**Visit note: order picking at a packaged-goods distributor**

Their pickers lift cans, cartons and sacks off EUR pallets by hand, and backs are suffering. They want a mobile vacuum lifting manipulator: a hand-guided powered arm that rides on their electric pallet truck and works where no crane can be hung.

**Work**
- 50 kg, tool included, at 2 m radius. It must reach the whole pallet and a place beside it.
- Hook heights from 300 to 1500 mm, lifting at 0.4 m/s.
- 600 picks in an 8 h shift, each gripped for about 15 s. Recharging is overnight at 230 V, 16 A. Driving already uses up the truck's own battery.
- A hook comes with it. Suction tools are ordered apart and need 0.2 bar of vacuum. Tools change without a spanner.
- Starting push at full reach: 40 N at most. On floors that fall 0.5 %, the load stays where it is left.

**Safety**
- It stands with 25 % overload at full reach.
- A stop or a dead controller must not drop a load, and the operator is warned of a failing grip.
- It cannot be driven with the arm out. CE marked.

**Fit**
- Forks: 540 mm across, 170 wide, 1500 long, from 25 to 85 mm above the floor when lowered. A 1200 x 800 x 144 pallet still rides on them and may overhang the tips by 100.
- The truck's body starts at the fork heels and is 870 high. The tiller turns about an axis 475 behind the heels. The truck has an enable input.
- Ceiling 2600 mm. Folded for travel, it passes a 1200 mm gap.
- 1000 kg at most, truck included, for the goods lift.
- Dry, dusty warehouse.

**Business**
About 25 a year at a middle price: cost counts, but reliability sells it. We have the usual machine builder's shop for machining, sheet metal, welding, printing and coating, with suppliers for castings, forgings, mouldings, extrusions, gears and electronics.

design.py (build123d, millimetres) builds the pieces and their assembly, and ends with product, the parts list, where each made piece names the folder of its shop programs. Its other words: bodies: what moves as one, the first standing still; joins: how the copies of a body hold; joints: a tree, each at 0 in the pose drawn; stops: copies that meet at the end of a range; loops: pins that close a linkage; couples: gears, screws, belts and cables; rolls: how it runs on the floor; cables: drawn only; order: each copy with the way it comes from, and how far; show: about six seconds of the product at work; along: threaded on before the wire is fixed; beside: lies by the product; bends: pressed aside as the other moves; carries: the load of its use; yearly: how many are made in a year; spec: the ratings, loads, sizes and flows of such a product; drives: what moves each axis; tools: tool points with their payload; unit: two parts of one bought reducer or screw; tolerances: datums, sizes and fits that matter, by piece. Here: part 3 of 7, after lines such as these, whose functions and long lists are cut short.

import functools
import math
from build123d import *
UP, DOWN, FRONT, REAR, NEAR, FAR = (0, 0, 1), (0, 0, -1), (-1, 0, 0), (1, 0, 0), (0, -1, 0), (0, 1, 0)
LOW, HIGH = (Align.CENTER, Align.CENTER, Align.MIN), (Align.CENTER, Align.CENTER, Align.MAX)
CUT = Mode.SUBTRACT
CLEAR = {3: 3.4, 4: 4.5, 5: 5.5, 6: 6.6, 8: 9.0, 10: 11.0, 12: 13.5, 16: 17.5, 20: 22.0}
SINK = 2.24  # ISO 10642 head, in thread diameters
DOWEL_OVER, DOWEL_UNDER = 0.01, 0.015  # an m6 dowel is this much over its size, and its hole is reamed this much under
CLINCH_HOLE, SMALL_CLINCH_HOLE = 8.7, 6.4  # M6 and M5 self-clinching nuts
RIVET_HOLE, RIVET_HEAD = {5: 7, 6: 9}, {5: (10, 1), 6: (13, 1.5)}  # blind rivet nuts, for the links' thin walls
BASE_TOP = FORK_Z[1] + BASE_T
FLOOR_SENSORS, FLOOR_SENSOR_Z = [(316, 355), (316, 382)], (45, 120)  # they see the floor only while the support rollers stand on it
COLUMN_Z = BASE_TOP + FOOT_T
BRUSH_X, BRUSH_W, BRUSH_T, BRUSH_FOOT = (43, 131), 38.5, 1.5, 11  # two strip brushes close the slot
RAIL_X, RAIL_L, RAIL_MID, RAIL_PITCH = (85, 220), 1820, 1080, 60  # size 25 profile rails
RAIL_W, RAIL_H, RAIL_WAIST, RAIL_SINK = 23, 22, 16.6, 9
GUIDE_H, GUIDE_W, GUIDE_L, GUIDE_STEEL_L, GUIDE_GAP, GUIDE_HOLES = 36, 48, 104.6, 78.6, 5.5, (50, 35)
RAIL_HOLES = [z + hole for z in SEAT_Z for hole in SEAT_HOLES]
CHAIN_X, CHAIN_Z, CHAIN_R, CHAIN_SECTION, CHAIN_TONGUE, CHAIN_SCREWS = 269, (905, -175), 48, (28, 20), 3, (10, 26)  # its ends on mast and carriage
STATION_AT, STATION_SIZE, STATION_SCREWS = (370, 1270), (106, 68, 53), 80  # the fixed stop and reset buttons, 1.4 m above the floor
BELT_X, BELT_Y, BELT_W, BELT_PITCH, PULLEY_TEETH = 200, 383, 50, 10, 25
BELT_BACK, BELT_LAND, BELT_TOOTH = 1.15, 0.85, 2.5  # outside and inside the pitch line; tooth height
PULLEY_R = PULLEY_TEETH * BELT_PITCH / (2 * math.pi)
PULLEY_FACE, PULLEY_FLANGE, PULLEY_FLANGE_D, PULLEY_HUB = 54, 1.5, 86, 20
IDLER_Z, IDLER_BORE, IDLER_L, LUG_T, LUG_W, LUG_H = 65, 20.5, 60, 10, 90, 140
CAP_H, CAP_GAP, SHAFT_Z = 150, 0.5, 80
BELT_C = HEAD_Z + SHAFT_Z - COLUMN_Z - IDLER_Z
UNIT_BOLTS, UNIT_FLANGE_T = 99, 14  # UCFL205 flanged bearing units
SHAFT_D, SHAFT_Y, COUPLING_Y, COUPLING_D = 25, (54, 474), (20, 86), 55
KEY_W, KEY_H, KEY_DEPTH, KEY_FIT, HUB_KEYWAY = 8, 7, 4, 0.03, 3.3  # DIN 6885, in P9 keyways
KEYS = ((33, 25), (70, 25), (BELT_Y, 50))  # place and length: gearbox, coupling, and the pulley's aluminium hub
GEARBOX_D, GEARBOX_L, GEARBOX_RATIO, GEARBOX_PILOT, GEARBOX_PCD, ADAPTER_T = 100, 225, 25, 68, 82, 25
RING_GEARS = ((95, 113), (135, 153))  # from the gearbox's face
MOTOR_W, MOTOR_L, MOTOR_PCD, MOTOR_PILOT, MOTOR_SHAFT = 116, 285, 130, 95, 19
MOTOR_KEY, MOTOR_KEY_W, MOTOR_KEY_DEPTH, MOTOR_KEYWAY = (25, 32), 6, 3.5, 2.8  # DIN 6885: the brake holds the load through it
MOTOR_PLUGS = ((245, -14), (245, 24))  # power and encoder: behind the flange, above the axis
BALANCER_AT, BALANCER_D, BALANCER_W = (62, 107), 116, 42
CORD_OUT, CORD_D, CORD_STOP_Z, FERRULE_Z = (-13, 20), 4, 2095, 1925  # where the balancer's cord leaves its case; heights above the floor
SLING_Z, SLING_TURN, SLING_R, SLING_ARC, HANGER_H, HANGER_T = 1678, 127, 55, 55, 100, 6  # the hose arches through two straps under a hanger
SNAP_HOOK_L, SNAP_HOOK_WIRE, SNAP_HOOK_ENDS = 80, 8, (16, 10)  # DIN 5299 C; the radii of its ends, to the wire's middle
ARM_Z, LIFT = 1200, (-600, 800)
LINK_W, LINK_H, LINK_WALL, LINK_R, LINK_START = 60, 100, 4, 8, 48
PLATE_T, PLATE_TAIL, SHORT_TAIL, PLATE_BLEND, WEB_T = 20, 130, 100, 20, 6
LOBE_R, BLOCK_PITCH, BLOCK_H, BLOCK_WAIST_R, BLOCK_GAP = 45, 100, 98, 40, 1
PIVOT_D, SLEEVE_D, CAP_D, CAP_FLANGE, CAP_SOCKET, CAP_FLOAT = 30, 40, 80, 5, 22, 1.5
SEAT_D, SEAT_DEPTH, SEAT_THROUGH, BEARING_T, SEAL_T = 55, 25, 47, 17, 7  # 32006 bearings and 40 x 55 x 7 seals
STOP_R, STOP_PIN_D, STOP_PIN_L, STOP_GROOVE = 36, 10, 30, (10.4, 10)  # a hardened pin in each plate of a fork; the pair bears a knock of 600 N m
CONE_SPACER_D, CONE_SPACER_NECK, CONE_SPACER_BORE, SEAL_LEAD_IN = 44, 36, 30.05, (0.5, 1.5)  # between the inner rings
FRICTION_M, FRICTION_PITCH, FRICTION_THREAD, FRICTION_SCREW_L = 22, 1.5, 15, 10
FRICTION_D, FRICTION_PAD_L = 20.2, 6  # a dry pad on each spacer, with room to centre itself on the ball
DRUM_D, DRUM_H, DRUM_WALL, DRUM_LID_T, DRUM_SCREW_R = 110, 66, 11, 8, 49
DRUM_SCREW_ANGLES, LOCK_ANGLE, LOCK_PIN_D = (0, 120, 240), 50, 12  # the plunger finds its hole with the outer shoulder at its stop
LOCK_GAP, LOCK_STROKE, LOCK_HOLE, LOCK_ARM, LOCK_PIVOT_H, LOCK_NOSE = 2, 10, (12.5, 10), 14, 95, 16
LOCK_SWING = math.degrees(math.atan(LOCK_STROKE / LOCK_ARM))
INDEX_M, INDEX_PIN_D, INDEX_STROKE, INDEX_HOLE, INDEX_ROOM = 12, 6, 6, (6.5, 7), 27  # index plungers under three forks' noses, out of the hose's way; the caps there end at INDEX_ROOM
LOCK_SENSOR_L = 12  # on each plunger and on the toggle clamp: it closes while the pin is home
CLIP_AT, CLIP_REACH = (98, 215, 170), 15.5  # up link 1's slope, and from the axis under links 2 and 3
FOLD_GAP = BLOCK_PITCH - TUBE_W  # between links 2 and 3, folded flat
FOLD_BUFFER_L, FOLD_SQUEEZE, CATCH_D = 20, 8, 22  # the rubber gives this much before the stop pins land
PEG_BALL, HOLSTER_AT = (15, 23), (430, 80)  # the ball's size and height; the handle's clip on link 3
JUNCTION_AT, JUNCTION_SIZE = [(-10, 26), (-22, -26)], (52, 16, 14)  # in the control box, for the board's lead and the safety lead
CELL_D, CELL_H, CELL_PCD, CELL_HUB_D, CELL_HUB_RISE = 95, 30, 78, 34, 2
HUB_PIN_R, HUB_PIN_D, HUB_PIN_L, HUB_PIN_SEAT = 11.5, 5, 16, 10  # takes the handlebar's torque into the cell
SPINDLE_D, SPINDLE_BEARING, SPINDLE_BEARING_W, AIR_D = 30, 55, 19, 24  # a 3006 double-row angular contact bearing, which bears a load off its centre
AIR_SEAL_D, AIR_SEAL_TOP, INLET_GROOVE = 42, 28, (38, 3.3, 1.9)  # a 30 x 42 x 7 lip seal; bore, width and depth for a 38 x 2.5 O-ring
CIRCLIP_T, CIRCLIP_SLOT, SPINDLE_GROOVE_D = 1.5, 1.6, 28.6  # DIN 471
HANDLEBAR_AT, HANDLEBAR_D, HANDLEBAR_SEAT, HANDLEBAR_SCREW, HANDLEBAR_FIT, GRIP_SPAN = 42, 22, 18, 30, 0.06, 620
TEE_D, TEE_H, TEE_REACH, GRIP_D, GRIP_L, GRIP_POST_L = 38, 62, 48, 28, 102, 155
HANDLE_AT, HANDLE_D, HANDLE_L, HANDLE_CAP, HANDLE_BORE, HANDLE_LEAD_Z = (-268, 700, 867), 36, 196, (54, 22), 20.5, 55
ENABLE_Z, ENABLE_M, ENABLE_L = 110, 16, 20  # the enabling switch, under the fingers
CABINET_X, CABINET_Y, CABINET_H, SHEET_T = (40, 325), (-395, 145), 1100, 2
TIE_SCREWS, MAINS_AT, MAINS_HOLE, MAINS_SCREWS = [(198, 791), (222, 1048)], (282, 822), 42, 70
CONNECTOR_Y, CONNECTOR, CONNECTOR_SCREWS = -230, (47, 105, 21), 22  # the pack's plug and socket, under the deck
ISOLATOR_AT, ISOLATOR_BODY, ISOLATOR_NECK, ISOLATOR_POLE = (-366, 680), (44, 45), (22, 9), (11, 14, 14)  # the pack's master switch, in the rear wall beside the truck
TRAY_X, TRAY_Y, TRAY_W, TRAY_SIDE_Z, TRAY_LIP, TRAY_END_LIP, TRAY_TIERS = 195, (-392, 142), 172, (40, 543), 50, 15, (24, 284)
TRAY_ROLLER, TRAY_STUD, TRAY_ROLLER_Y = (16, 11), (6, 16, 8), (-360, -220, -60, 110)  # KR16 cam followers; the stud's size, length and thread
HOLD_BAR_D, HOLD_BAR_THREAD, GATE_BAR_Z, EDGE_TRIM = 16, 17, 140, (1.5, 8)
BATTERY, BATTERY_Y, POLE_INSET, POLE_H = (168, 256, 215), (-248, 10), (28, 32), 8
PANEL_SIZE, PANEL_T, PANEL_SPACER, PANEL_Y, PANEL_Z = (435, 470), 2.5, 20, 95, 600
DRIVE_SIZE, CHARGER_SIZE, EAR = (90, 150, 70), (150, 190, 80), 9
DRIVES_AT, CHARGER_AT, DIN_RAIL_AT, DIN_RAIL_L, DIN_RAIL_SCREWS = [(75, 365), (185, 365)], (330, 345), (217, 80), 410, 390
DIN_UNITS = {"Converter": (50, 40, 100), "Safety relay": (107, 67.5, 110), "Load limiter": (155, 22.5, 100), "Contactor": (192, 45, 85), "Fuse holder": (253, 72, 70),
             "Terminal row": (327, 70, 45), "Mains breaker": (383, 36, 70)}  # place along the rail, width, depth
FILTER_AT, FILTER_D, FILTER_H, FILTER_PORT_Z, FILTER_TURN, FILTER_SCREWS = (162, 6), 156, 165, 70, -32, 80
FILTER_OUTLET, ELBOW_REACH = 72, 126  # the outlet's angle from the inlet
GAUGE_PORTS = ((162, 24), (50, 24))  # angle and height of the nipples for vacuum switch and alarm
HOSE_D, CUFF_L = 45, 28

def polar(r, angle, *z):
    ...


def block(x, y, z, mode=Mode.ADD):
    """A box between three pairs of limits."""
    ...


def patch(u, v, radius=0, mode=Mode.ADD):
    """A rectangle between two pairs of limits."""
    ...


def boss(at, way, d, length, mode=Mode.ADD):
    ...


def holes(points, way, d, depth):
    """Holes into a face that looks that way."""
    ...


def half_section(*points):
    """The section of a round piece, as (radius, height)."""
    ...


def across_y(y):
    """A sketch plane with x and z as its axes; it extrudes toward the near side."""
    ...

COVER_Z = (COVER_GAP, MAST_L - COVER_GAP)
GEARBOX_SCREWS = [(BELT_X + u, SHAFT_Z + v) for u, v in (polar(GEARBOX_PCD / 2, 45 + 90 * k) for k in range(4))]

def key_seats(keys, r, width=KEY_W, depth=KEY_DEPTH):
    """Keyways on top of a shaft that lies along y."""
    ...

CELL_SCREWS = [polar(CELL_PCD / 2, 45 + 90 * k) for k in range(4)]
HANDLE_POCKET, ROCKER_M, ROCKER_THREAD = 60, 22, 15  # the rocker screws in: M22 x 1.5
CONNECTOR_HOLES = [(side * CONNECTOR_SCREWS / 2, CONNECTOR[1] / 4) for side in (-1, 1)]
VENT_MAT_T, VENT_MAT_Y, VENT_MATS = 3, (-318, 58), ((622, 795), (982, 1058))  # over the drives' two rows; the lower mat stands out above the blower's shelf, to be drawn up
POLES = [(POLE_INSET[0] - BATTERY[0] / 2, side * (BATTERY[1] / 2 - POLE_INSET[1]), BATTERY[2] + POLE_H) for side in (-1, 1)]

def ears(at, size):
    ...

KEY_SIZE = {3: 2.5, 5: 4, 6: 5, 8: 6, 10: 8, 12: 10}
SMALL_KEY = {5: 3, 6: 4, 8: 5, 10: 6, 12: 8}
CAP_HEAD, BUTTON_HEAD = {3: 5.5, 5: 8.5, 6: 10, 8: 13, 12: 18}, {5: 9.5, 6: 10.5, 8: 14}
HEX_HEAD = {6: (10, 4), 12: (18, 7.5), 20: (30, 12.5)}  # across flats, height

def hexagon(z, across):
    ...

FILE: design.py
@functools.cache
def make_cap_screw(m, length):
    with BuildPart() as screw:
        Cylinder(CAP_HEAD[m] / 2, m, align=LOW)
        Cylinder(m / 2, length, align=HIGH)
        extrude(hexagon(m, KEY_SIZE[m]), amount=-m / 2, mode=CUT)
    return screw.part


@functools.cache
def make_button_screw(m, length):
    r, h = BUTTON_HEAD[m] / 2, 0.55 * m
    with BuildPart() as screw:
        with BuildSketch(Plane.XZ):
            with BuildLine():
                Polyline((0.45 * r, h), (0, h), (0, -length), (m / 2, -length), (m / 2, 0), (r, 0), (r, 0.15 * h))
                RadiusArc((r, 0.15 * h), (0.45 * r, h), -r)
            make_face()
        revolve(axis=Axis.Z)
        extrude(hexagon(h, SMALL_KEY[m]), amount=-0.6 * h, mode=CUT)
    return screw.part


@functools.cache
def make_sunk_screw(m, length):
    with BuildPart() as screw:
        revolve(half_section((0, -length), (m / 2, -length), (m / 2, (1 - SINK) * m / 2), (SINK * m / 2, 0), (0, 0)), Axis.Z)
        extrude(hexagon(0, SMALL_KEY[m]), amount=-0.4 * m, mode=CUT)
    return screw.part


@functools.cache
def make_hex_bolt(m, length):
    with BuildPart() as bolt:
        extrude(hexagon(0, HEX_HEAD[m][0]), amount=HEX_HEAD[m][1])
        Cylinder(m / 2, length, align=HIGH)
    return bolt.part


def make_lock_nut():
    with BuildPart() as nut:
        extrude(hexagon(0, 30), amount=18)
        Cylinder(13, 24, align=LOW)
        Cylinder(10, 24, align=LOW, mode=CUT)
    return nut.part


def make_tapping_screw():
    with BuildPart() as screw:
        Cylinder(2.8, 2.2, align=LOW)
        Cylinder(1.45, 9.5, align=HIGH)
    return screw.part


def ring(bore, outside, width):
    with BuildPart() as part:
        Cylinder(outside / 2, width, align=LOW)
        Cylinder(bore / 2, width, align=LOW, mode=CUT)
    return part.part


@functools.cache
def make_clinch_nut(m=6):
    hole, body, height = {5: (SMALL_CLINCH_HOLE, 8.7, 2), 6: (CLINCH_HOLE, 11, 4)}[m]
    with BuildPart() as nut:
        revolve(half_section((m / 2, -0.9), (hole / 2, -0.9), (hole / 2, 0), (body / 2, 0), (body / 2, height), (m / 2, height)), Axis.Z)
    return nut.part


RIVET_THREAD = {5: (9, 14.5), 6: (10, 16.5)}  # where it starts and ends, under the head


@functools.cache
def make_rivet_nut(m):
    """Its neck folds to a collar behind the wall when it is set; drawn straight"""
    (head, t), (start, end), body, neck = RIVET_HEAD[m], RIVET_THREAD[m], (RIVET_HOLE[m] - 0.1) / 2, {5: 2.8, 6: 3.6}[m]
    with BuildPart() as nut:
        revolve(half_section((m / 2, -end), (body - 0.4, -end), (body, 0.4 - end), (body, 0), (head / 2, 0), (head / 2, t), (neck, t), (neck, -start), (m / 2, -start)), Axis.Z)
    return nut.part


def make_weld_stud():
    """Its collar is masked from the paint, and the lug lies on it."""
    with BuildPart() as stud:
        revolve(half_section((0, 0), (7, 0), (7, 1), (2.67, 1), (2.67, 2), (3, 2), (3, 15.4), (2.4, 16), (0, 16)), Axis.Z)
    return stud.part


def make_clinch_stud():
    with BuildPart() as stud:
        Cylinder(3, 16, align=LOW)
        chamfer(stud.edges().group_by(Axis.Z)[-1], 0.6)
    return stud.part


def make_earth_lug():
    with BuildPart() as lug:
        with BuildSketch():
            Circle(6)
            patch((0, 12), (-2.5, 2.5))
            Circle(3.2, mode=CUT)
        extrude(amount=1.2)
        boss((11, 0, 2.5), REAR, 5, 10)
    return lug.part


def make_m6_nut(h=5.2):
    with BuildPart() as nut:
        extrude(hexagon(0, 10), amount=h)
        Cylinder(3, h, align=LOW, mode=CUT)
    return nut.part


def make_spacer():
    with BuildPart() as spacer:
        extrude(Rot(0, 0, 30) * hexagon(0, 8), amount=PANEL_SPACER)
        Cylinder(2.5, PANEL_SPACER, align=LOW, mode=CUT)
    return spacer.part


@functools.cache
def make_dowel(size, length, lead):
    d = size + DOWEL_OVER
    with BuildPart() as pin:
        revolve(half_section((0, 0), (d / 2 - lead * math.tan(math.radians(15)), 0), (d / 2, lead), (d / 2, length), (0, length)), Axis.Z)
        fillet(pin.edges().group_by(Axis.Z)[-1], 0.08 * d)
    return pin.part


def make_pull_dowel():
    """ISO 8735: it is drawn out by the thread in its outer end."""
    with BuildPart() as pin:
        add(make_dowel(STOP_PIN_D, STOP_PIN_L, 2))
        holes([(0, 0, STOP_PIN_L)], UP, 6, 12)
    return pin.part


def make_circlip(groove, width):
    with BuildPart() as clip:
        with BuildSketch():
            with Locations((0, 0.2 * width)):
                Circle(groove / 2 + 0.8 * width)
            Circle(groove / 2, mode=CUT)
            Rectangle(4, groove, align=(Align.CENTER, Align.MAX), mode=CUT)
        extrude(amount=CIRCLIP_T)
    return clip.part


def make_key(length, width=KEY_W, height=KEY_H):
    with BuildPart() as key:
        with BuildSketch():
            SlotOverall(length, width)
        extrude(amount=height)
        chamfer(key.edges().group_by(Axis.Z)[0] + key.edges().group_by(Axis.Z)[-1], 0.3)
    return key.part


def make_eye_bolt():
    with BuildPart() as bolt:
        revolve(half_section((0, -17), (5, -17), (5, 0), (12.5, 0), (12.5, 3.6), (3, 8), (0, 8)), Axis.Z)
        with Locations(Location((0, 0, 22.5), (90, 0, 0))):
            Torus(17.5, 5)
    return bolt.part


@functools.cache
def make_buffer(d, height, m, stud):
    with BuildPart() as buffer:
        Cylinder(d / 2, height, align=LOW)
        Cylinder(m / 2, stud, align=HIGH)
        holes([(0, 0, height)], UP, m, m)
    return buffer.part


def make_fold_buffer():
    with BuildPart() as buffer:
        revolve(half_section((0, -12), (3, -12), (3, 0), (12.5, 0), (12.5, 3), (11, FOLD_BUFFER_L), (0, FOLD_BUFFER_L)), Axis.Z)
        fillet(buffer.edges().group_by(Axis.Z)[-1], 3)
    return buffer.part


def make_catch_peg():
    with BuildPart() as peg:
        revolve(half_section((0, -18), (3, -18), (3, 0), (11, 0), (11, 4), (4.5, 8), (4.5, PEG_BALL[1]), (0, PEG_BALL[1])), Axis.Z)
        with Locations((0, 0, PEG_BALL[1])):
            Sphere(PEG_BALL[0] / 2)
    return peg.part


def make_catch_socket():
    """Cushions the second elbow's fold, and holds it shut."""
    ball = FOLD_GAP - 2 * RIVET_HEAD[6][1] - PEG_BALL[1]
    with BuildPart() as socket:
        revolve(half_section((0, -18), (3, -18), (3, 0), (16, 0), (14, ball + 12), (10, ball + 12), (6, ball + 7), (6, ball), (0, ball)), Axis.Z)
        with Locations((0, 0, ball)):
            Sphere(PEG_BALL[0] / 2 + 0.1, mode=CUT)
    return socket.part


HOLSTER_SEAT = 7


def make_holster():
    """A rubber clip about y, whose jaws take the handle under its cap."""
    middle, r = 30, HANDLE_D / 2 - 0.5
    with BuildPart() as clip:
        with BuildSketch(Plane.XZ):
            patch((-14, 14), (0, middle))
            with Locations((0, middle)):
                Circle(r + 5)
                Circle(r, mode=CUT)
            patch((-13, 13), (middle, 2 * middle), mode=CUT)
        extrude(amount=12, both=True)
        holes([(0, 0, middle)], UP, 12, middle - HOLSTER_SEAT)
        holes([(0, 0, middle)], UP, CLEAR[6], middle)
    return clip.part


def make_chain_end():
    """The chain leaves toward +x."""
    w, h = CHAIN_SECTION[0] / 2, CHAIN_SECTION[1]
    with BuildPart() as end:
        block((-CHAIN_SCREWS[1] - 9, 0), (-w, w), (0, CHAIN_TONGUE))
        block((0, 25), (-w, w), (0, h))
        block((0, 25), (4 - w, w - 4), (CHAIN_TONGUE, h - CHAIN_TONGUE), CUT)
        holes([(-x, 0, CHAIN_TONGUE) for x in CHAIN_SCREWS], UP, CLEAR[5], CHAIN_TONGUE)
    return end.part


def make_tray_roller():
    """Its stud points to -z; drawn as one piece with its needle-borne ring"""
    r, top, stud, length = TRAY_ROLLER[0] / 2, TRAY_ROLLER[1] + 0.6, (TRAY_STUD[0] - 0.01) / 2, TRAY_STUD[1]
    with BuildPart() as roller:
        revolve(half_section((0, -length), (stud, -length), (stud, 0), (6, 0), (6, 0.6), (r, 0.6), (r, top), (0, top)), Axis.Z)
        extrude(hexagon(top, 4), amount=-4, mode=CUT)
    return roller.part


def make_edge_trim():
    """Over the edge of a tier's lip, which is at z = 0."""
    t, depth = EDGE_TRIM
    with BuildPart() as trim:
        with BuildSketch(Plane.YZ):
            patch((-t, SHEET_T + t), (-depth, t), 0.7)
            patch((0, SHEET_T), (-depth, 0), mode=CUT)
        extrude(amount=TRAY_W / 2 - 2 * SHEET_T, both=True)
    return trim.part


@functools.cache
def make_pole_screw(length):
    with BuildPart() as screw:
        revolve(half_section((0, -length), (4, -length), (4, 0), (10, 0), (10, 10), (8, 12), (0, 12)), Axis.Z)
        extrude(hexagon(12, 6), amount=-6, mode=CUT)
    return screw.part


CLIP_BORE, SMALL_CLIP_BORE, CLIP_T = 16, 10, 1.8  # for two leads of 8, and two of 5


def make_cable_clip(bore):
    """A P-clip with its screw at the origin; the leads run along x."""
    with BuildPart() as clip:
        with BuildSketch(Plane.YZ):
            patch((-CLIP_REACH, 6), (0, CLIP_T))
            with Locations((-CLIP_REACH - 2, bore / 2 + 1)):
                Circle(bore / 2 + 1)
                Circle(bore / 2, mode=CUT)
        extrude(amount=6, both=True)
        holes([(0, 0, CLIP_T)], UP, 5.3, CLIP_T)
    return clip.part

@functools.cache
def make_lead_band(bundle, t, length):
    """Round two leads that run along x, side by side; bundle: their width and height together."""
    with BuildPart() as band:
        with BuildSketch(Plane.YZ):
            SlotOverall(bundle[0] + 2 * t, bundle[1] + 2 * t)
            SlotOverall(*bundle, mode=CUT)
        extrude(amount=length / 2, both=True)
    return band.part


ARM_LEADS, MOTOR_LEADS = (CLIP_BORE, CLIP_BORE / 2), (21, 13)


def make_flat_clip():
    """A P-clip that holds the arm's two leads side by side, low on a plate."""
    with BuildPart() as clip:
        with BuildSketch(Plane.YZ):
            patch((-CLIP_REACH, 6), (0, CLIP_T))
            with Locations((-CLIP_REACH - 2, ARM_LEADS[1] / 2 + 1)):
                SlotOverall(ARM_LEADS[0] + 2, ARM_LEADS[1] + 2)
                SlotOverall(*ARM_LEADS, mode=CUT)
        extrude(amount=6, both=True)
        holes([(0, 0, CLIP_T)], UP, 5.3, CLIP_T)
    return clip.part


def make_lead_tie():
    with BuildPart() as tie:
        add(make_lead_band(MOTOR_LEADS, 1.2, 3.6))
        with Locations((0, 0, -MOTOR_LEADS[1] / 2)):  # its head
            Box(6, 6, 5, align=HIGH)
    return tie.part


def make_grommet(hole, bore, panel):
    """Pushed in from the flange's side until its tapered lip springs out behind the sheet."""
    r, lip = hole / 2, 0.8
    with BuildPart() as grommet:
        revolve(half_section((bore / 2, -panel - 4), (r - 0.5, -panel - 4), (r + lip, -panel), (r, -panel), (r, 0), (r + 3, 0), (r + 3, 1.2), (r + 2.2, 2), (bore / 2, 2)), Axis.Z)
    return grommet.part


GLAND_H = 22


def make_gland():
    with BuildPart() as gland:
        extrude(hexagon(0, 15), amount=3.5)
        revolve(half_section((0, -8), (6, -8), (6, 5.5), (8.3, 5.5), (8.3, 16), (6, GLAND_H), (0, GLAND_H)), Axis.Z)
        Cylinder(3.6, 60, mode=CUT)
    return gland.part


RACE = (22.1, 25.7)  # 32006: the outer raceway's radius at its back and at its face


def make_pivot_outer_ring():
    with BuildPart() as cup:
        revolve(half_section((RACE[0], 0), (SEAT_D / 2 - 1, 0), (SEAT_D / 2, 1), (SEAT_D / 2, 13), (RACE[1], 13)), Axis.Z)
    return cup.part


def make_pivot_inner_ring():
    """With its rollers and cage, as one cone."""
    slope = (RACE[1] - RACE[0]) / 13
    with BuildPart() as cone:
        revolve(half_section((PIVOT_D / 2, 0), (18, 0), (18, 2), (RACE[0] + 2 * slope - 0.04, 2), (RACE[0] + 14 * slope - 0.04, 14), (21.5, 14), (21.5, BEARING_T),
                             (PIVOT_D / 2, BEARING_T)), Axis.Z)
    return cone.part


@functools.cache
def make_lip_seal(shaft, outside):
    """Its lip is 0.8 smaller than the shaft."""
    r, lip = outside / 2, shaft / 2
    with BuildPart() as seal:
        revolve(half_section((lip + 1, 0), (r, 0), (r, SEAL_T), (r - 1.5, SEAL_T), (r - 1.5, 1.5), (lip + 2.5, 1.5), (lip + 2.5, 6), (lip + 1, 6), (lip - 0.4, 4.5), (lip + 1, 3)), Axis.Z)
    return seal.part


BALL_TRACK, BALL_ROWS = (21.25, 3.2), (5, 14)  # 3006: radius of the balls' circle and of a ball; the two rows


def make_swivel_outer_ring():
    with BuildPart() as race:
        add(ring(2 * BALL_TRACK[0] + 0.1, SPINDLE_BEARING, SPINDLE_BEARING_W))
        with Locations(*[(0, 0, z) for z in BALL_ROWS]):
            Torus(BALL_TRACK[0], BALL_TRACK[1] + 0.04, mode=CUT)
    return race.part


def make_swivel_inner_ring():
    """With each row of balls as one ring."""
    with BuildPart() as race:
        add(ring(SPINDLE_D, 2 * BALL_TRACK[0], SPINDLE_BEARING_W))
        with Locations(*[(0, 0, z) for z in BALL_ROWS]):
            Torus(*BALL_TRACK)
    return race.part


def make_inlet_o_ring():
    with BuildPart() as seal:
        Torus(INLET_GROOVE[0] / 2 + 1.25, 1.25)
    return seal.part


def make_slot_brush():
    """Drawn as a leaf, left out where the shoulder parts the bristles"""
    with BuildPart() as brush:
        with BuildSketch(Plane.XZ):
            patch((0, BRUSH_W), COVER_Z)
            patch((BRUSH_FOOT, BRUSH_W), [ARM_Z - COLUMN_Z + z for z in (-BLOCK_H - PLATE_T - 1, LINK_H + PLATE_T + 1)], mode=CUT)
        extrude(amount=BRUSH_T / 2, both=True)
    return brush.part


def rail_section(play):
    w, n, h = RAIL_W / 2 + play, RAIL_WAIST / 2 + play, RAIL_H
    half = [(w, -play), (w, h * 0.45), (n, h * 0.58), (n, h * 0.68), (w, h * 0.8), (w, h * 0.95 + play), (w - h * 0.05, h + play)]
    with BuildSketch(Plane.YZ) as section:
        Polygon(*half, *[(-y, z) for y, z in half[::-1]], align=None)
    return section.sketch


def make_rail():
    with BuildPart() as rail:
        extrude(rail_section(0), amount=RAIL_L / 2, both=True)
        holes([(z - RAIL_MID, 0, RAIL_H) for z in RAIL_HOLES], UP, 7, RAIL_H)
        holes([(z - RAIL_MID, 0, RAIL_H) for z in RAIL_HOLES], UP, 11, RAIL_SINK)
    return rail.part


GUIDE_TAPS = [(a * GUIDE_HOLES[0] / 2, b * GUIDE_HOLES[1] / 2, GUIDE_H) for a in (-1, 1) for b in (-1, 1)]


def make_rail_block():
    with BuildPart() as guide:
        with Locations((0, 0, GUIDE_GAP)):
            Box(GUIDE_STEEL_L, GUIDE_W, GUIDE_H - GUIDE_GAP, align=LOW)
            Box(GUIDE_L, GUIDE_W - 1.5, GUIDE_H - GUIDE_GAP - 2, align=LOW)  # end caps with their seals
        extrude(rail_section(0.05), amount=GUIDE_L, both=True, mode=CUT)
        holes(GUIDE_TAPS, UP, 6, 8)
    return guide.part


SENSOR_L = 60


def make_inductive_sensor(reach):
    """M12 x 1; its face is at z = 0, and stands so far out from the wall that holds it."""
    with BuildPart() as sensor:
        Cylinder(6, SENSOR_L, align=HIGH)
        extrude(hexagon(-reach, 17), amount=4)  # lock nut
    return sensor.part


def make_floor_sensor():
    """M12 x 1; it looks down from its lock nut, which is at z = 0."""
    with BuildPart() as sensor:
        boss((0, 0, FLOOR_SENSOR_Z[0] - BASE_TOP), UP, 12, FLOOR_SENSOR_Z[1] - FLOOR_SENSOR_Z[0])
        extrude(hexagon(0, 17), amount=4)
    return sensor.part


# ================================================================ Lift drive, bought, along y from the gearbox's face
def belt_point(s, h):
    """The point s along the loop from the foot of its front run, h outside the pitch line."""
    half = PULLEY_TEETH * BELT_PITCH / 2
    side = -1 if s < BELT_C + half else 1
    s %= BELT_C + half
    if s < BELT_C:
        return side * (PULLEY_R + h), s if side < 0 else BELT_C - s
    turn = (s - BELT_C) / PULLEY_R
    return side * (PULLEY_R + h) * math.cos(turn), (BELT_C if side < 0 else 0) - side * (PULLEY_R + h) * math.sin(turn)


BELT_TEETH = round(2 * BELT_C / BELT_PITCH) + PULLEY_TEETH


def make_belt():
    """Cut from the roll, with one end in each clamp; drawn as a closed loop"""
    tooth = ((-3.5, -BELT_LAND), (-2.4, -BELT_LAND - BELT_TOOTH), (2.4, -BELT_LAND - BELT_TOOTH), (3.5, -BELT_LAND))
    inside = [belt_point((k * BELT_PITCH + u) % (BELT_TEETH * BELT_PITCH), h) for k in range(BELT_TEETH) for u, h in tooth]
    with BuildSketch() as loop:
        with Locations((0, BELT_C / 2)):
            SlotCenterToCenter(BELT_C, 2 * (PULLEY_R + BELT_BACK), rotation=90)
    with BuildPart() as belt:
        extrude(across_y(BELT_W / 2) * Face(loop.wire(), [Wire.make_polygon(inside)]), amount=BELT_W, dir=NEAR, clean=False)
    return belt.part


def toothed_pulley(bore):
    rim = PULLEY_R - BELT_LAND - 0.05
    with BuildPart() as pulley:
        with BuildSketch(Plane.XZ):
            Circle(rim)
            with PolarLocations(rim, PULLEY_TEETH, 180):
                Polygon((1, -4.1), (1, 4.1), (-2.6, 2.5), (-2.6, -2.5), align=None, mode=CUT)
        extrude(amount=PULLEY_FACE / 2, both=True)
        for side in (-1, 1):
            boss((0, side * PULLEY_FACE / 2, 0), (0, side, 0), PULLEY_FLANGE_D, PULLEY_FLANGE)
        holes([(0, PULLEY_FACE, 0)], FAR, bore, 2 * PULLEY_FACE)
    return pulley.part


def keyed_bore(y0, y1):
    holes([(0, y1, 0)], FAR, SHAFT_D, y1 - y0)
    block((-KEY_W / 2, KEY_W / 2), (y0, y1), (0, SHAFT_D / 2 + HUB_KEYWAY), CUT)


PULLEY_END = PULLEY_FACE / 2 + PULLEY_FLANGE
GRUB_Y = -PULLEY_END - PULLEY_HUB / 2


def make_drive_pulley():
    with BuildPart() as pulley:
        add(toothed_pulley(SHAFT_D))
        boss((0, -PULLEY_END, 0), NEAR, 50, PULLEY_HUB)
        keyed_bore(-PULLEY_END - PULLEY_HUB, PULLEY_END)
        holes([(25, GRUB_Y, 0)], REAR, 8, 20)
    return pulley.part


def make_grub_screw(m, length):
    with BuildPart() as screw:
        Cylinder(m / 2, length, align=HIGH)
        extrude(hexagon(0, m / 2), amount=-m / 2, mode=CUT)
    return screw.part


def make_idler_pulley():
    with BuildPart() as pulley:
        add(toothed_pulley(30.06))
        holes([(0, 6, 0)], FAR, 36, 12)
    return pulley.part


def make_idler_sleeve():
    """The inner rings of the idler's two ball bearings, with their spacer."""
    with BuildPart() as sleeve:
        boss((0, -IDLER_L / 2, 0), FAR, 30, IDLER_L)
        boss((0, -5.9, 0), FAR, 35.9, 11.8)
        holes([(0, IDLER_L / 2, 0)], FAR, 20.1, IDLER_L)
    return sleeve.part


def make_unit_housing():
    with BuildPart() as housing:
        with BuildSketch():
            Circle(34)
            with Locations((-UNIT_BOLTS / 2, 0), (UNIT_BOLTS / 2, 0)):
                Circle(15.5)
            Polygon(*[(a * x, b * y) for a, b, x, y in ((1, 1, 55.3, 14.4), (1, 1, 12.7, 31.5), (-1, 1, 12.7, 31.5), (-1, 1, 55.3, 14.4),
                                                         (-1, -1, 55.3, 14.4), (-1, -1, 12.7, 31.5), (1, -1, 12.7, 31.5), (1, -1, 55.3, 14.4))], align=None)
        extrude(amount=UNIT_FLANGE_T)
        revolve(half_section((0, UNIT_FLANGE_T), (32, UNIT_FLANGE_T), (31, 27), (0, 27)), Axis.Z)
        revolve(half_section((0, 0), (22, 0), (22, 7.5), (16.9, 7.5), (16.9, 12), (20, 12), (20, 20), (16.9, 20), (16.9, 24.5), (22, 24.5), (22, 27), (0, 27)), Axis.Z, mode=CUT)
        holes([(side * UNIT_BOLTS / 2, 0, UNIT_FLANGE_T) for side in (-1, 1)], UP, 16, UNIT_FLANGE_T)
    return housing.part


RING_SCREW_ANGLES, RING_SCREW_Z = (30, 150), 31


def make_unit_inner_ring():
    r = SHAFT_D / 2
    with BuildPart() as inner:
        revolve(half_section((r, 1.7), (16.85, 1.7), (16.85, 12.05), (19.95, 12.05), (19.95, 19.95), (16.85, 19.95), (16.85, 35.8), (r, 35.8)), Axis.Z)
        for angle in RING_SCREW_ANGLES:
            holes([polar(17, angle, RING_SCREW_Z)], polar(1, angle, 0), 6, 8)
    return inner.part


def make_coupling():
    with BuildPart() as coupling:
        boss((0, COUPLING_Y[0], 0), FAR, COUPLING_D, COUPLING_Y[1] - COUPLING_Y[0])
        chamfer(coupling.edges().filter_by(GeomType.CIRCLE), 1.5)
        keyed_bore(*COUPLING_Y)
    return coupling.part


MOTOR_SCREWS = [polar(MOTOR_PCD / 2, 45 + 90 * k) for k in range(4)]


def make_gearbox_case():
    with BuildPart() as case:
        boss((0, 0, 0), NEAR, GEARBOX_D, GEARBOX_L)
        boss((0, 0, 0), FAR, GEARBOX_PILOT - 0.04, 3)
        with BuildSketch(across_y(ADAPTER_T - GEARBOX_L)):
            RectangleRounded(MOTOR_W, MOTOR_W, 12)
        extrude(amount=ADAPTER_T)
        for start, end in RING_GEARS:
            boss((0, -start, 0), NEAR, GEARBOX_D, end - start, CUT)
            boss((0, -start, 0), NEAR, GEARBOX_D - 16, end - start)
        holes([(0, 3, 0)], FAR, 35.06, 45)
        holes([(0, -GEARBOX_L, 0)], NEAR, 70, GEARBOX_L - 40)
        holes([(0, -GEARBOX_L, 0)], NEAR, MOTOR_PILOT, 4)
        holes([(0, -14, 0)], FAR, 50, 12)
        holes([(0, HUB_SCREW_Y, GEARBOX_D / 2)], UP, 12, GEARBOX_D / 2)  # the way to the hub's set screw
        holes([(x - BELT_X, 0, z - SHAFT_Z) for x, z in GEARBOX_SCREWS], FAR, 8, 16)
        holes([(x, -GEARBOX_L, z) for x, z in MOTOR_SCREWS], NEAR, CLEAR[8], ADAPTER_T)
    return case.part


def make_gearbox_ring_gear():
    with BuildPart() as gear:
        boss((0, 0, 0), NEAR, GEARBOX_D + 1, RING_GEARS[0][1] - RING_GEARS[0][0])
        holes([(0, 0, 0)], FAR, GEARBOX_D - 16, GEARBOX_D)
    return gear.part


def make_gearbox_output():
    """Shaft, bearing collar and planet carriers."""
    with BuildPart() as output:
        boss((0, 48, 0), NEAR, SHAFT_D, 48)
        boss((0, 3, 0), NEAR, 35, 48)
        boss((0, -14.05, 0), NEAR, 49.9, 11.9)
        boss((0, -44, 0), NEAR, 68, 132)
        holes([(0, -176, 0)], NEAR, 18.06, 40)
        extrude(key_seats(KEYS[:1], SHAFT_D / 2), amount=KEY_DEPTH, mode=CUT)
    return output.part


HUB_SCREW_Y, INPUT_HUB_D = 33 - GEARBOX_L, 45
MOTOR_KEY_Z = MOTOR_SHAFT / 2 - MOTOR_KEY_DEPTH


def make_gearbox_input():
    """Sun shaft, with the keyed hub that takes the motor's shaft; its set screw bears on the key."""
    with BuildPart() as sun:
        boss((0, -137, 0), NEAR, 18, 41)
        boss((0, -177, 0), NEAR, INPUT_HUB_D, 42)
        holes([(0, -219, 0)], NEAR, MOTOR_SHAFT, 38)
        block((-MOTOR_KEY_W / 2, MOTOR_KEY_W / 2), (-219, -181), (0, MOTOR_SHAFT / 2 + MOTOR_KEYWAY), CUT)
        holes([(0, HUB_SCREW_Y, INPUT_HUB_D / 2)], UP, 8, INPUT_HUB_D / 2)
    return sun.part


def octagon(y, width, corner):
    with BuildSketch(across_y(y)) as section:
        Rectangle(width, width)
        chamfer(section.vertices(), corner)
    return section.sketch


def make_motor_case():
    """Along y from its flange."""
    with BuildPart() as case:
        extrude(octagon(0, MOTOR_W, 8), amount=14)
        extrude(octagon(-14, MOTOR_W - 2, 14), amount=MOTOR_L - 70)
        with BuildSketch(across_y(70 - MOTOR_L)):
            RectangleRounded(MOTOR_W, MOTOR_W, 14)
        extrude(amount=70)
        chamfer(case.faces().sort_by(Axis.Y)[0].edges(), 4)
        boss((0, 0, 0), FAR, MOTOR_PILOT - 0.04, 3.5)
        holes([(0, 3.5, 0)], FAR, 25.06, MOTOR_L - 25)
        for start, length, d in ((25, 145, 104), (180, 45, 96), (235, 40, 70)):  # rooms for stator, brake and encoder
            holes([(0, -start, 0)], FAR, d, length)
        holes([(x, 0, z) for x, z in MOTOR_SCREWS], FAR, 8, 14)
        for back, z in MOTOR_PLUGS:
            boss((-MOTOR_W / 2 + 1, -back, z), FRONT, 22, 26)
            boss((-MOTOR_W / 2 - 14, -back, z), FAR, 20, 34)
    return case.part


def sleeve_along_y(start, length, outside, bore):
    with BuildPart() as sleeve:
        boss((0, -start, 0), NEAR, outside, length)
        holes([(0, -start, 0)], FAR, bore, length)
    return sleeve.part


def make_motor_stator():
    with BuildPart() as stator:
        boss((0, -50, 0), NEAR, 104, 95)
        boss((0, -32, 0), NEAR, 94, 131)  # the windings' ends
        holes([(0, -32, 0)], FAR, 61.5, 131)
    return stator.part


def make_motor_rotor():
    with BuildPart() as rotor:
        boss((0, 43, 0), NEAR, MOTOR_SHAFT, 43)
        boss((0, 3, 0), NEAR, 25, 255)
        boss((0, -50, 0), NEAR, 60, 95)
        for start in (25.05, 165):  # shoulders for its two ball bearings
            boss((0, -start, 0), NEAR, 34, 4.95)
        extrude(key_seats([MOTOR_KEY], MOTOR_SHAFT / 2, MOTOR_KEY_W, MOTOR_KEY_DEPTH), amount=MOTOR_KEY_DEPTH, mode=CUT)
    return rotor.part


def make_balancer_case():
    with BuildPart() as case:
        Cylinder(BALANCER_D / 2, BALANCER_W - 3, align=LOW)
        fillet(case.edges().filter_by(GeomType.CIRCLE), 5)
        block((-22, -4), (-BALANCER_D / 2 - 6, 0), (10, 30))  # the cord's outlet
        holes([(0, 0, BALANCER_W)], UP, CLEAR[8], BALANCER_W)
    return case.part


def make_balancer_face():
    with BuildPart() as face:
        Cylinder(BALANCER_D / 2 - 7, 3, align=LOW)
        Cylinder(16, 8, align=LOW)
        with PolarLocations(BALANCER_D / 2 - 8, 4, 5):
            Cylinder(6, 4, align=LOW)
        holes([(0, 0, 8)], UP, CLEAR[8], 8)
    return face.part


def make_cord_bead(d, length):
    """Clamped on the balancer's cord."""
    with BuildPart() as bead:
        Cylinder(d / 2, length)
        fillet(bead.edges().filter_by(GeomType.CIRCLE), d / 5)
        Cylinder(CORD_D / 2, length, mode=CUT)
    return bead.part


def make_snap_hook():
    """The hanger lies in its wide end, at the origin; drawn with its gate shut, as one ring"""
    (big, small), wire = SNAP_HOOK_ENDS, SNAP_HOOK_WIRE
    low, high = big - wire / 2, SNAP_HOOK_L - 1.5 * wire - small
    lean = math.degrees(math.asin((big - small) / (high - low)))
    with BuildPart() as hook:
        with BuildLine(Plane.YZ) as path:
            wide, narrow = CenterArc((0, low), big, 180 - lean, 180 + 2 * lean), CenterArc((0, high), small, lean, 180 - 2 * lean)
            Line(wide @ 1, narrow @ 0)
            Line(narrow @ 1, wide @ 0)
        with BuildSketch(Plane(path.line @ 0, z_dir=path.line % 0)):
            Circle(wire / 2)
        sweep(path=path.line)
    return hook.part


HANGER_EYE, HANGER_BAR = 18, 8
HANGER_STRAPS = [Pos(0, 0, -SLING_R) * Rot(0, side * SLING_ARC, 0) * Pos(0, 0, SLING_R) for side in (-1, 1)]  # x along the hose


def make_hose_hanger():
    """An A-frame over the crown of the hose's arch, which is at the origin."""
    foot, eye = (HANGER_STRAPS[1] * Pos(0, 0, HOSE_D / 2 + HANGER_BAR)).position, HANGER_H - HANGER_EYE / 2
    with BuildPart() as hanger:
        with BuildSketch(Plane.XZ):
            for side in (-1, 1):
                SlotCenterPoint((side * foot.X / 2, (foot.Z + eye) / 2), (side * foot.X, foot.Z), HANGER_BAR)
            with Locations((0, (foot.Z + eye) / 2)):
                Rectangle(foot.X, HANGER_BAR)
            with Locations((0, eye)):
                Circle(HANGER_EYE / 2 + HANGER_T)
                Circle(HANGER_EYE / 2, mode=CUT)
        extrude(amount=HANGER_T / 2, both=True)
        with Locations(*HANGER_STRAPS):
            with Locations((0, 0, HOSE_D / 2)):
                Box(14, 2 * HANGER_T, HANGER_BAR + 2, align=LOW)
            Cylinder(HOSE_D / 2 + 1.5, 10, rotation=(0, 90, 0))
            Cylinder(HOSE_D / 2, 10, rotation=(0, 90, 0), mode=CUT)
    return hanger.part


# ================================================================ Bought for the arm
LOCK_BASE = LINK_H + PLATE_T + DRUM_H + DRUM_LID_T
LOCK_PLUNGER_LOW = BLOCK_GAP + BLOCK_H + LOCK_GAP - LOCK_BASE
LOCK_BARREL = LOCK_PIVOT_H - (LOCK_ARM + 10) * LOCK_STROKE / LOCK_ARM - 8 / math.cos(math.radians(LOCK_SWING))  # the shut handle rests on its rim


def make_toggle_body():
    """Push clamp that stands on its threaded nose; the handle lies toward +x."""
    with BuildPart() as body:
        Cylinder(LOCK_NOSE / 2, DRUM_LID_T, align=HIGH)
        extrude(hexagon(0, 24), amount=10)
        Cylinder(10, LOCK_BARREL, align=LOW)
        with BuildSketch(Plane.XZ):
            Polygon((-8, 30), (-8, 66), (-8 - 1, LOCK_PIVOT_H + 7), (-LOCK_ARM - 8, LOCK_PIVOT_H + 7), (-LOCK_ARM - 8, 55), align=None)
        extrude(amount=3.9, both=True)
        boss((-LOCK_ARM, -9, LOCK_PIVOT_H), FAR, 6, 18)
        block((-LOCK_ARM - 8, -LOCK_ARM - 4), (-8, 8), (LOCK_PIVOT_H - 12, LOCK_PIVOT_H - 8))  # the open handle rests here
        Cylinder(LOCK_PIN_D / 2 + 0.04, 200, mode=CUT)
    return body.part


def make_toggle_plunger():
    with BuildPart() as plunger:
        boss((0, 0, LOCK_PLUNGER_LOW), UP, LOCK_PIN_D, LOCK_PIVOT_H - LOCK_PLUNGER_LOW - 18)
        chamfer(plunger.edges().group_by(Axis.Z)[0], 1)
        block((-3, 3), (-3.9, 3.9), (LOCK_PIVOT_H - 19, LOCK_PIVOT_H + 5))
        boss((0, -9, LOCK_PIVOT_H), FAR, 5, 18)
    return plunger.part


LOCK_HANDLE = (30, 20, 80)  # where the grip starts, its slope and its length
LOCK_WAY = (math.cos(math.radians(LOCK_HANDLE[1])), 0, math.sin(math.radians(LOCK_HANDLE[1])))


def make_toggle_lever():
    with BuildPart() as lever:
        with BuildSketch(Plane.XZ):
            patch((-LOCK_ARM - 8, LOCK_HANDLE[0]), (-8, 8), 4)
            with Locations((-LOCK_ARM, 0)):
                Circle(3.03, mode=CUT)
            with Locations((1.6, 0)):
                SlotCenterToCenter(4.4, 5.06, mode=CUT)
        extrude(amount=8, both=True)
        block((-LOCK_ARM - 9, 16), (-4, 4), (-9, 9), CUT)
        boss((LOCK_HANDLE[0] - 8, 0, 0), LOCK_WAY, 10, LOCK_HANDLE[2])
    return lever.part


def make_toggle_grip():
    with BuildPart() as grip:
        boss((0, 0, 14), UP, 22, LOCK_HANDLE[2] - 8)
        fillet(grip.edges().filter_by(GeomType.CIRCLE), 4)
        Cylinder(5, LOCK_HANDLE[2], align=LOW, mode=CUT)
    return grip.part


INDEX_COLLAR, INDEX_HEX = (-11, -8), 7
INDEX_SENSOR_D, TOGGLE_SENSOR_D, TOGGLE_SENSOR_Z = 14, 28, 14


def make_index_body():
    """Its hexagon seats on z = 0."""
    with BuildPart() as body:
        Cylinder(INDEX_M / 2, PLATE_T, align=HIGH)
        extrude(hexagon(0, 14), amount=INDEX_HEX)
        Cylinder(INDEX_PIN_D / 2 + 0.03, 3 * PLATE_T, mode=CUT)
        holes([(0, 0, INDEX_COLLAR[1])], UP, 9, INDEX_COLLAR[1] - INDEX_COLLAR[0] + INDEX_STROKE)
    return body.part


def make_index_pin():
    """Drawn back and turned to its rest position, as it is for work."""
    r, knob = INDEX_PIN_D / 2, INDEX_HEX + LOCK_SENSOR_L + 0.3 + INDEX_STROKE
    with BuildPart() as pin:
        revolve(half_section((0, -PLATE_T), (r - 0.5, -PLATE_T), (r, 0.5 - PLATE_T), (r, INDEX_COLLAR[0]), (4.4, INDEX_COLLAR[0]), (4.4, INDEX_COLLAR[1]), (r, INDEX_COLLAR[1]),
                             (r, knob), (7.5, knob), (7.5, knob + 8), (12.5, knob + 15), (11.5, knob + 20), (6, knob + 24), (0, knob + 24)), Axis.Z)
    return pin.part


def make_friction_pad():
    """Its dished face lies on the spacer's ball; dry bronze on steel has a friction of 0.35."""
    with BuildPart() as pad:
        boss((0, 0, FRICTION_PAD_L), DOWN, FRICTION_D, FRICTION_PAD_L + 3)
        with Locations((0, 0, -CONE_SPACER_D / 2)):
            Sphere(CONE_SPACER_D / 2, mode=CUT)
    return pad.part


def make_friction_screw():
    with BuildPart() as screw:
        Cylinder(FRICTION_M / 2, FRICTION_SCREW_L, align=HIGH)
        extrude(hexagon(0, 10), amount=-5, mode=CUT)
    return screw.part


def make_stop_button_body():
    with BuildPart() as body:
        Cylinder(14.75, 11, align=LOW)
        fillet(body.edges().group_by(Axis.Z)[-1], 1.2)
        Cylinder(11, 13, align=HIGH)
        holes([(0, 0, 11)], UP, 18.3, 6)
    return body.part


def make_stop_button_head():
    with BuildPart() as head:
        boss((0, 0, 20), UP, 40, 19)
        fillet(head.edges().group_by(Axis.Z)[-1], 9.5)
        boss((0, 0, 10.2), UP, 18, 12)
    return head.part


def make_stop_button_nut():
    with BuildPart() as nut:
        with Locations((0, 0, -5)):
            Cylinder(14.5, 6)
            with PolarLocations(14.5, 12):
                Cylinder(1.45, 6, mode=CUT)
            Cylinder(11, 6, mode=CUT)
    return nut.part


def make_stop_button_contacts():
    with BuildPart() as contacts:
        block((-14.75, 14.75), (-14.75, 14.75), (-19, -13))
        block((-9.85, 9.85), (-19, 19), (-47, -19))
    return contacts.part


STATION_BUTTONS = (22, -26)  # stop and reset


def make_stop_station():
    """Stands on z = 0, with x upward."""
    length, _, height = STATION_SIZE
    with BuildPart() as box:
        Box(*STATION_SIZE, align=LOW)
        fillet(box.edges().filter_by(Axis.Z), 6)
        for x in STATION_BUTTONS:
            boss((x, 0, height), UP, 29.5, 11)
            holes([(x, 0, height + 11)], UP, 18.3, 0.8)
        boss((-length / 2, 0, 14), FRONT, 18, 18)  # gland
        holes([(side * STATION_SCREWS / 2, 0, 0) for side in (-1, 1)], DOWN, 5, 12)
    return box.part


def make_reset_button():
    with BuildPart() as button:
        boss((0, 0, 10.2), UP, 18, 3)
        fillet(button.edges().group_by(Axis.Z)[-1], 1)
    return button.part


def make_junction_block():
    with BuildPart() as junction:
        Box(*JUNCTION_SIZE, align=LOW)
        with Locations((0, 0, JUNCTION_SIZE[2])):
            with GridLocations(6, 8, 8, 2):
                Box(3, 4, 3, align=HIGH, mode=CUT)
    return junction.part


def make_load_cell():
    """Flat cell: the rim is screwed down, and the load hangs from the hub."""
    r, hub = CELL_D / 2, CELL_HUB_D / 2
    with BuildPart() as cell:
        revolve(half_section((CLEAR[12] / 2, CELL_HUB_RISE), (hub, CELL_HUB_RISE), (hub, 9), (29, 9), (29, 0), (r, 0), (r, CELL_H - 1), (r - 1, CELL_H), (29, CELL_H), (29, CELL_H - 3),
                             (10, CELL_H - 3), (10, CELL_H - 10), (CLEAR[12] / 2, CELL_H - 10)), Axis.Z)
        holes([(*p, CELL_H) for p in CELL_SCREWS], UP, CLEAR[6], CELL_H)
        holes([(HUB_PIN_R, 0, CELL_HUB_RISE)], DOWN, HUB_PIN_D + 0.04, HUB_PIN_L - HUB_PIN_SEAT + 1)
        boss((0, r - 2, CELL_H / 2), FAR, 12, 16)
    return cell.part


TEE_FLOOR = (0, 0, 4 - TEE_H / 2)


def make_tee_clamp():
    """Upright about z, with the socket for the handlebar toward -y."""
    with BuildPart() as tee:
        boss((0, 0, -TEE_H / 2 + 4), UP, TEE_D, TEE_H)
        chamfer(tee.edges().filter_by(GeomType.CIRCLE), 2)
        boss((0, 0, 0), NEAR, 31, TEE_REACH)
        holes([(0, 0, TEE_H / 2 + 4)], UP, HANDLEBAR_D, TEE_H - 4)
        holes([(0, -TEE_REACH, 0)], NEAR, HANDLEBAR_D, TEE_REACH - HANDLEBAR_D / 2 - 4)
        holes([TEE_FLOOR], DOWN, 5, 4)
    return tee.part


def make_tee_screw():
    """Its end and nut stand out under the tee."""
    with BuildPart() as screw:
        extrude(hexagon(0, 8), amount=-4)
        boss((0, 0, 4), DOWN, 5, 14)
    return screw.part


def make_grip():
    with BuildPart() as grip:
        Cylinder(GRIP_D / 2, GRIP_L, align=LOW)
        fillet(grip.edges().group_by(Axis.Z)[-1], 5)
        holes([(0, 0, 0)], DOWN, 0.97 * HANDLEBAR_D, GRIP_POST_L - TEE_H + 4)
    return grip.part


def make_lock_pin():
    with BuildPart() as pin:
        revolve(half_section((0, -58), (3, -58), (4, -57), (4, 0), (6, 0), (6, 2.5), (11, 2.5), (11, 17.5), (4, 17.5), (4, 21.5), (0, 21.5)), Axis.Z)
        with Locations((3.25, 0, -51.6), (-3.25, 0, -51.6)):
            Sphere(1.5)
    return pin.part


def make_handle_sensor():
    """Thumb rocker for up and down, with grip and release keys."""
    with BuildPart() as sensor:
        Cylinder(10, HANDLE_POCKET, align=HIGH)
        Cylinder(ROCKER_M / 2, 12, align=HIGH)
        Cylinder(20, 3, align=LOW)
        with Locations((0, 0, 3)):
            Box(22, 10, 4, align=LOW)
            with GridLocations(0, 24, 1, 2):
                Cylinder(4.5, 2, align=LOW)
    return sensor.part


def make_enabling_switch():
    """It frees the lift in its middle position only: let go or pressed right in, it opens."""
    with BuildPart() as switch:
        Cylinder(ENABLE_M / 2, ENABLE_L, align=HIGH)
        Cylinder(10, 7, align=LOW)
        fillet(switch.edges().group_by(Axis.Z)[-1], 4)
    return switch.part


# ================================================================ Electrics and vacuum set, bought
PACK_FUSE_H, CONNECTOR_NOSE = 20, 20


def make_battery():
    w, length, h = BATTERY
    with BuildPart() as battery:
        with BuildSketch():
            RectangleRounded(w, length, 6)
        extrude(amount=h)
        chamfer(battery.edges().group_by(Axis.Z)[0], 1)
        for pole in POLES:
            boss(pole, DOWN, 18, POLE_H)
        holes(POLES, UP, 8, 12)
    return battery.part


def make_pack_fuse():
    """Sits on a tier's plus pole; the lead leaves toward +x."""
    with BuildPart() as fuse:
        block((-11, 22), (-11, 11), (0, PACK_FUSE_H))
        fillet(fuse.edges().filter_by(Axis.Z), 3)
        holes([(0, 0, PACK_FUSE_H)], UP, CLEAR[8], PACK_FUSE_H)
    return fuse.part


def make_pack_socket():
    """Hangs from z = 0, with its mouth toward -y."""
    w, length, h = CONNECTOR
    with BuildPart() as socket:
        block((-w / 2, w / 2), (-10, length / 2), (-h, 0))
        block((3 - w / 2, w / 2 - 3), (-10, CONNECTOR_NOSE - 10), (3 - h, -3), CUT)
        holes([(*p, 0) for p in CONNECTOR_HOLES], UP, 5, 12)
    return socket.part


def make_pack_plug():
    w, length, h = CONNECTOR
    with BuildPart() as plug:
        block((-w / 2, w / 2), (-length / 2, -10), (-h, -1))
        block((3.1 - w / 2, w / 2 - 3.1), (-10, CONNECTOR_NOSE - 11), (3.1 - h, -3.1))
    return plug.part


def make_isolator_body():
    """Behind the wall, whose inner face is at z = 0; its two poles have insulating boots."""
    with BuildPart() as body:
        Cylinder(ISOLATOR_BODY[0] / 2, ISOLATOR_BODY[1], align=HIGH)
        Cylinder(ISOLATOR_NECK[0] / 2, ISOLATOR_NECK[1], align=LOW)
        holes([(0, 0, ISOLATOR_NECK[1])], UP, 12, 8)
        for side in (-1, 1):
            boss((side * ISOLATOR_POLE[0], 0, -ISOLATOR_BODY[1]), DOWN, *ISOLATOR_POLE[1:])
    return body.part


def make_isolator_nut():
    with BuildPart() as nut:
        extrude(hexagon(0, 28), amount=5)
        Cylinder(ISOLATOR_NECK[0] / 2, 5, align=LOW, mode=CUT)
    return nut.part


def make_isolator_knob():
    """Its wing has a hole for a padlock."""
    with BuildPart() as knob:
        Cylinder(6, 8, align=HIGH)
        Cylinder(16, 3, align=LOW)
        with BuildSketch():
            SlotOverall(48, 9)
        extrude(amount=16)
        holes([(16, 4.5, 10)], FAR, 6.5, 9)
    return knob.part


def power_unit(size):
    """A finned case on two ears, with a terminal strip low on its face."""
    w, h, d = size
    with BuildPart() as unit:
        Box(w, h, d, align=LOW)
        Box(w / 2, h + 4 * EAR, 2, align=LOW)
        with Locations((0, 20, d)):
            with GridLocations(10, 0, int(w // 10) - 1, 1):
                Box(6, h - 50, 20, align=HIGH, mode=CUT)
        block((-w / 2 + 6, w / 2 - 6), (-h / 2 + 6, -h / 2 + 26), (d, d + 12))
        holes([(*p, 2) for p in ears((0, 0), size)], UP, CLEAR[5], 2)
    return unit.part


def make_din_rail():
    with BuildPart() as rail:  # EN 60715, 35 x 7.5
        with BuildSketch(Plane.YZ):
            Polygon((-17.5, 7.5), (-17.5, 6.5), (-13.5, 6.5), (-13.5, 0), (13.5, 0), (13.5, 6.5), (17.5, 6.5), (17.5, 7.5), (12.5, 7.5), (12.5, 1), (-12.5, 1), (-12.5, 7.5), align=None)
        extrude(amount=DIN_RAIL_L / 2, both=True)
        holes([(side * DIN_RAIL_SCREWS / 2, 0, 1) for side in (-1, 1)], UP, CLEAR[5], 1)
    return rail.part

def din_unit(name):
    _, w, d = DIN_UNITS[name]
    with BuildPart() as unit:
        block((-w / 2, w / 2), (-45, 45), (3, d * 0.65))
        block((-w / 2, w / 2), (-24, 24), (3, d))
        block((-w / 2, w / 2), (-17.5, 17.5), (6.5, 7.5), CUT)
        block((-w / 2, w / 2), (-16.9, 16.9), (3, 7.5), CUT)
    return unit.part


def make_mains_inlet():
    """Behind the panel, with its mouth in the panel's hole."""
    with BuildPart() as inlet:
        with BuildSketch():
            SlotCenterToCenter(MAINS_SCREWS, 16, rotation=90)
        extrude(amount=-12)
        boss((0, 0, SHEET_T), DOWN, MAINS_HOLE - 1, 50)
        holes([(0, 0, SHEET_T)], UP, 33, 22)
        holes([(0, side * MAINS_SCREWS / 2, 0) for side in (-1, 1)], UP, 6, 12)
    return inlet.part


def make_vent_mat(z):
    """Outside the cabinet's rear wall, between these heights."""
    with BuildPart() as mat:
        block((CABINET_X[1], CABINET_X[1] + VENT_MAT_T), VENT_MAT_Y, z)
    return mat.part


def make_tie_mount():
    with BuildPart() as mount:
        Box(16, 30, 12, align=LOW)
        holes([(0, 0, 12)], UP, 6, 12)
        block((-8, 8), (7, 12), (4, 8), CUT)
    return mount.part


def make_filter_case():
    """The inlet is on +x."""
    r = FILTER_D / 2
    with BuildPart() as case:
        Cylinder(r, FILTER_H, align=LOW)
        fillet(case.edges().group_by(Axis.Z)[-1], 14)
        boss((0, 0, FILTER_H - 52), UP, FILTER_D + 6, 14)  # the lid's rim
        for angle in (0, FILTER_OUTLET):
            boss(polar(r - 8, angle, FILTER_PORT_Z), polar(1, angle, 0), 50, 24)
        for port in GAUGE_PORTS:
            boss(polar(r - 2, *port), polar(1, port[0], 0), 12, 14)
            holes([polar(r + 12, *port)], polar(1, port[0], 0), 4, 16)
        boss((0, 0, 14), UP, FILTER_D - 4, FILTER_H - 22, CUT)
        for angle in (0, FILTER_OUTLET):
            holes([polar(r + 16, angle, FILTER_PORT_Z)], polar(1, angle, 0), 33, 30)
        holes([(side * FILTER_SCREWS / 2, 0, 0) for side in (-1, 1)], DOWN, 6, 11)
    return case.part


def make_filter_cartridge():
    with BuildPart() as cartridge:
        with BuildSketch(Plane.XY.offset(14)):
            Polygon(*[polar(55 - 12 * (k % 2), 7.5 * k) for k in range(48)], align=None)
            Circle(36, mode=CUT)
        extrude(amount=FILTER_H - 22)
    return cartridge.part


def make_filter_clip():
    r = FILTER_D / 2
    with BuildPart() as clip:
        with BuildSketch(Plane.XZ):
            Polygon((r, 52), (r + 14, 58), (r + 10, 92), (r + 13, 122), (r + 3, 134), (r, 134), (r, 130), (r + 9, 121), (r + 6, 92), (r + 9, 66), (r, 66), align=None)
        extrude(amount=7, both=True)
    return clip.part


def elbow(d, reach, rise):
    """A quarter bend from the origin along +x, then up."""
    with BuildPart() as bend:
        with BuildLine(Plane.XZ):
            FilletPolyline((0, 0), (reach, 0), (reach, rise), radius=d / 2 + 1)
        with BuildSketch(Plane.YZ):
            Circle(d / 2)
            Circle(d / 2 - 5, mode=CUT)
        sweep()
    return bend.part


ELBOW_OUT, ELBOW_RISE = ELBOW_REACH - FILTER_D / 2 - 16, 78
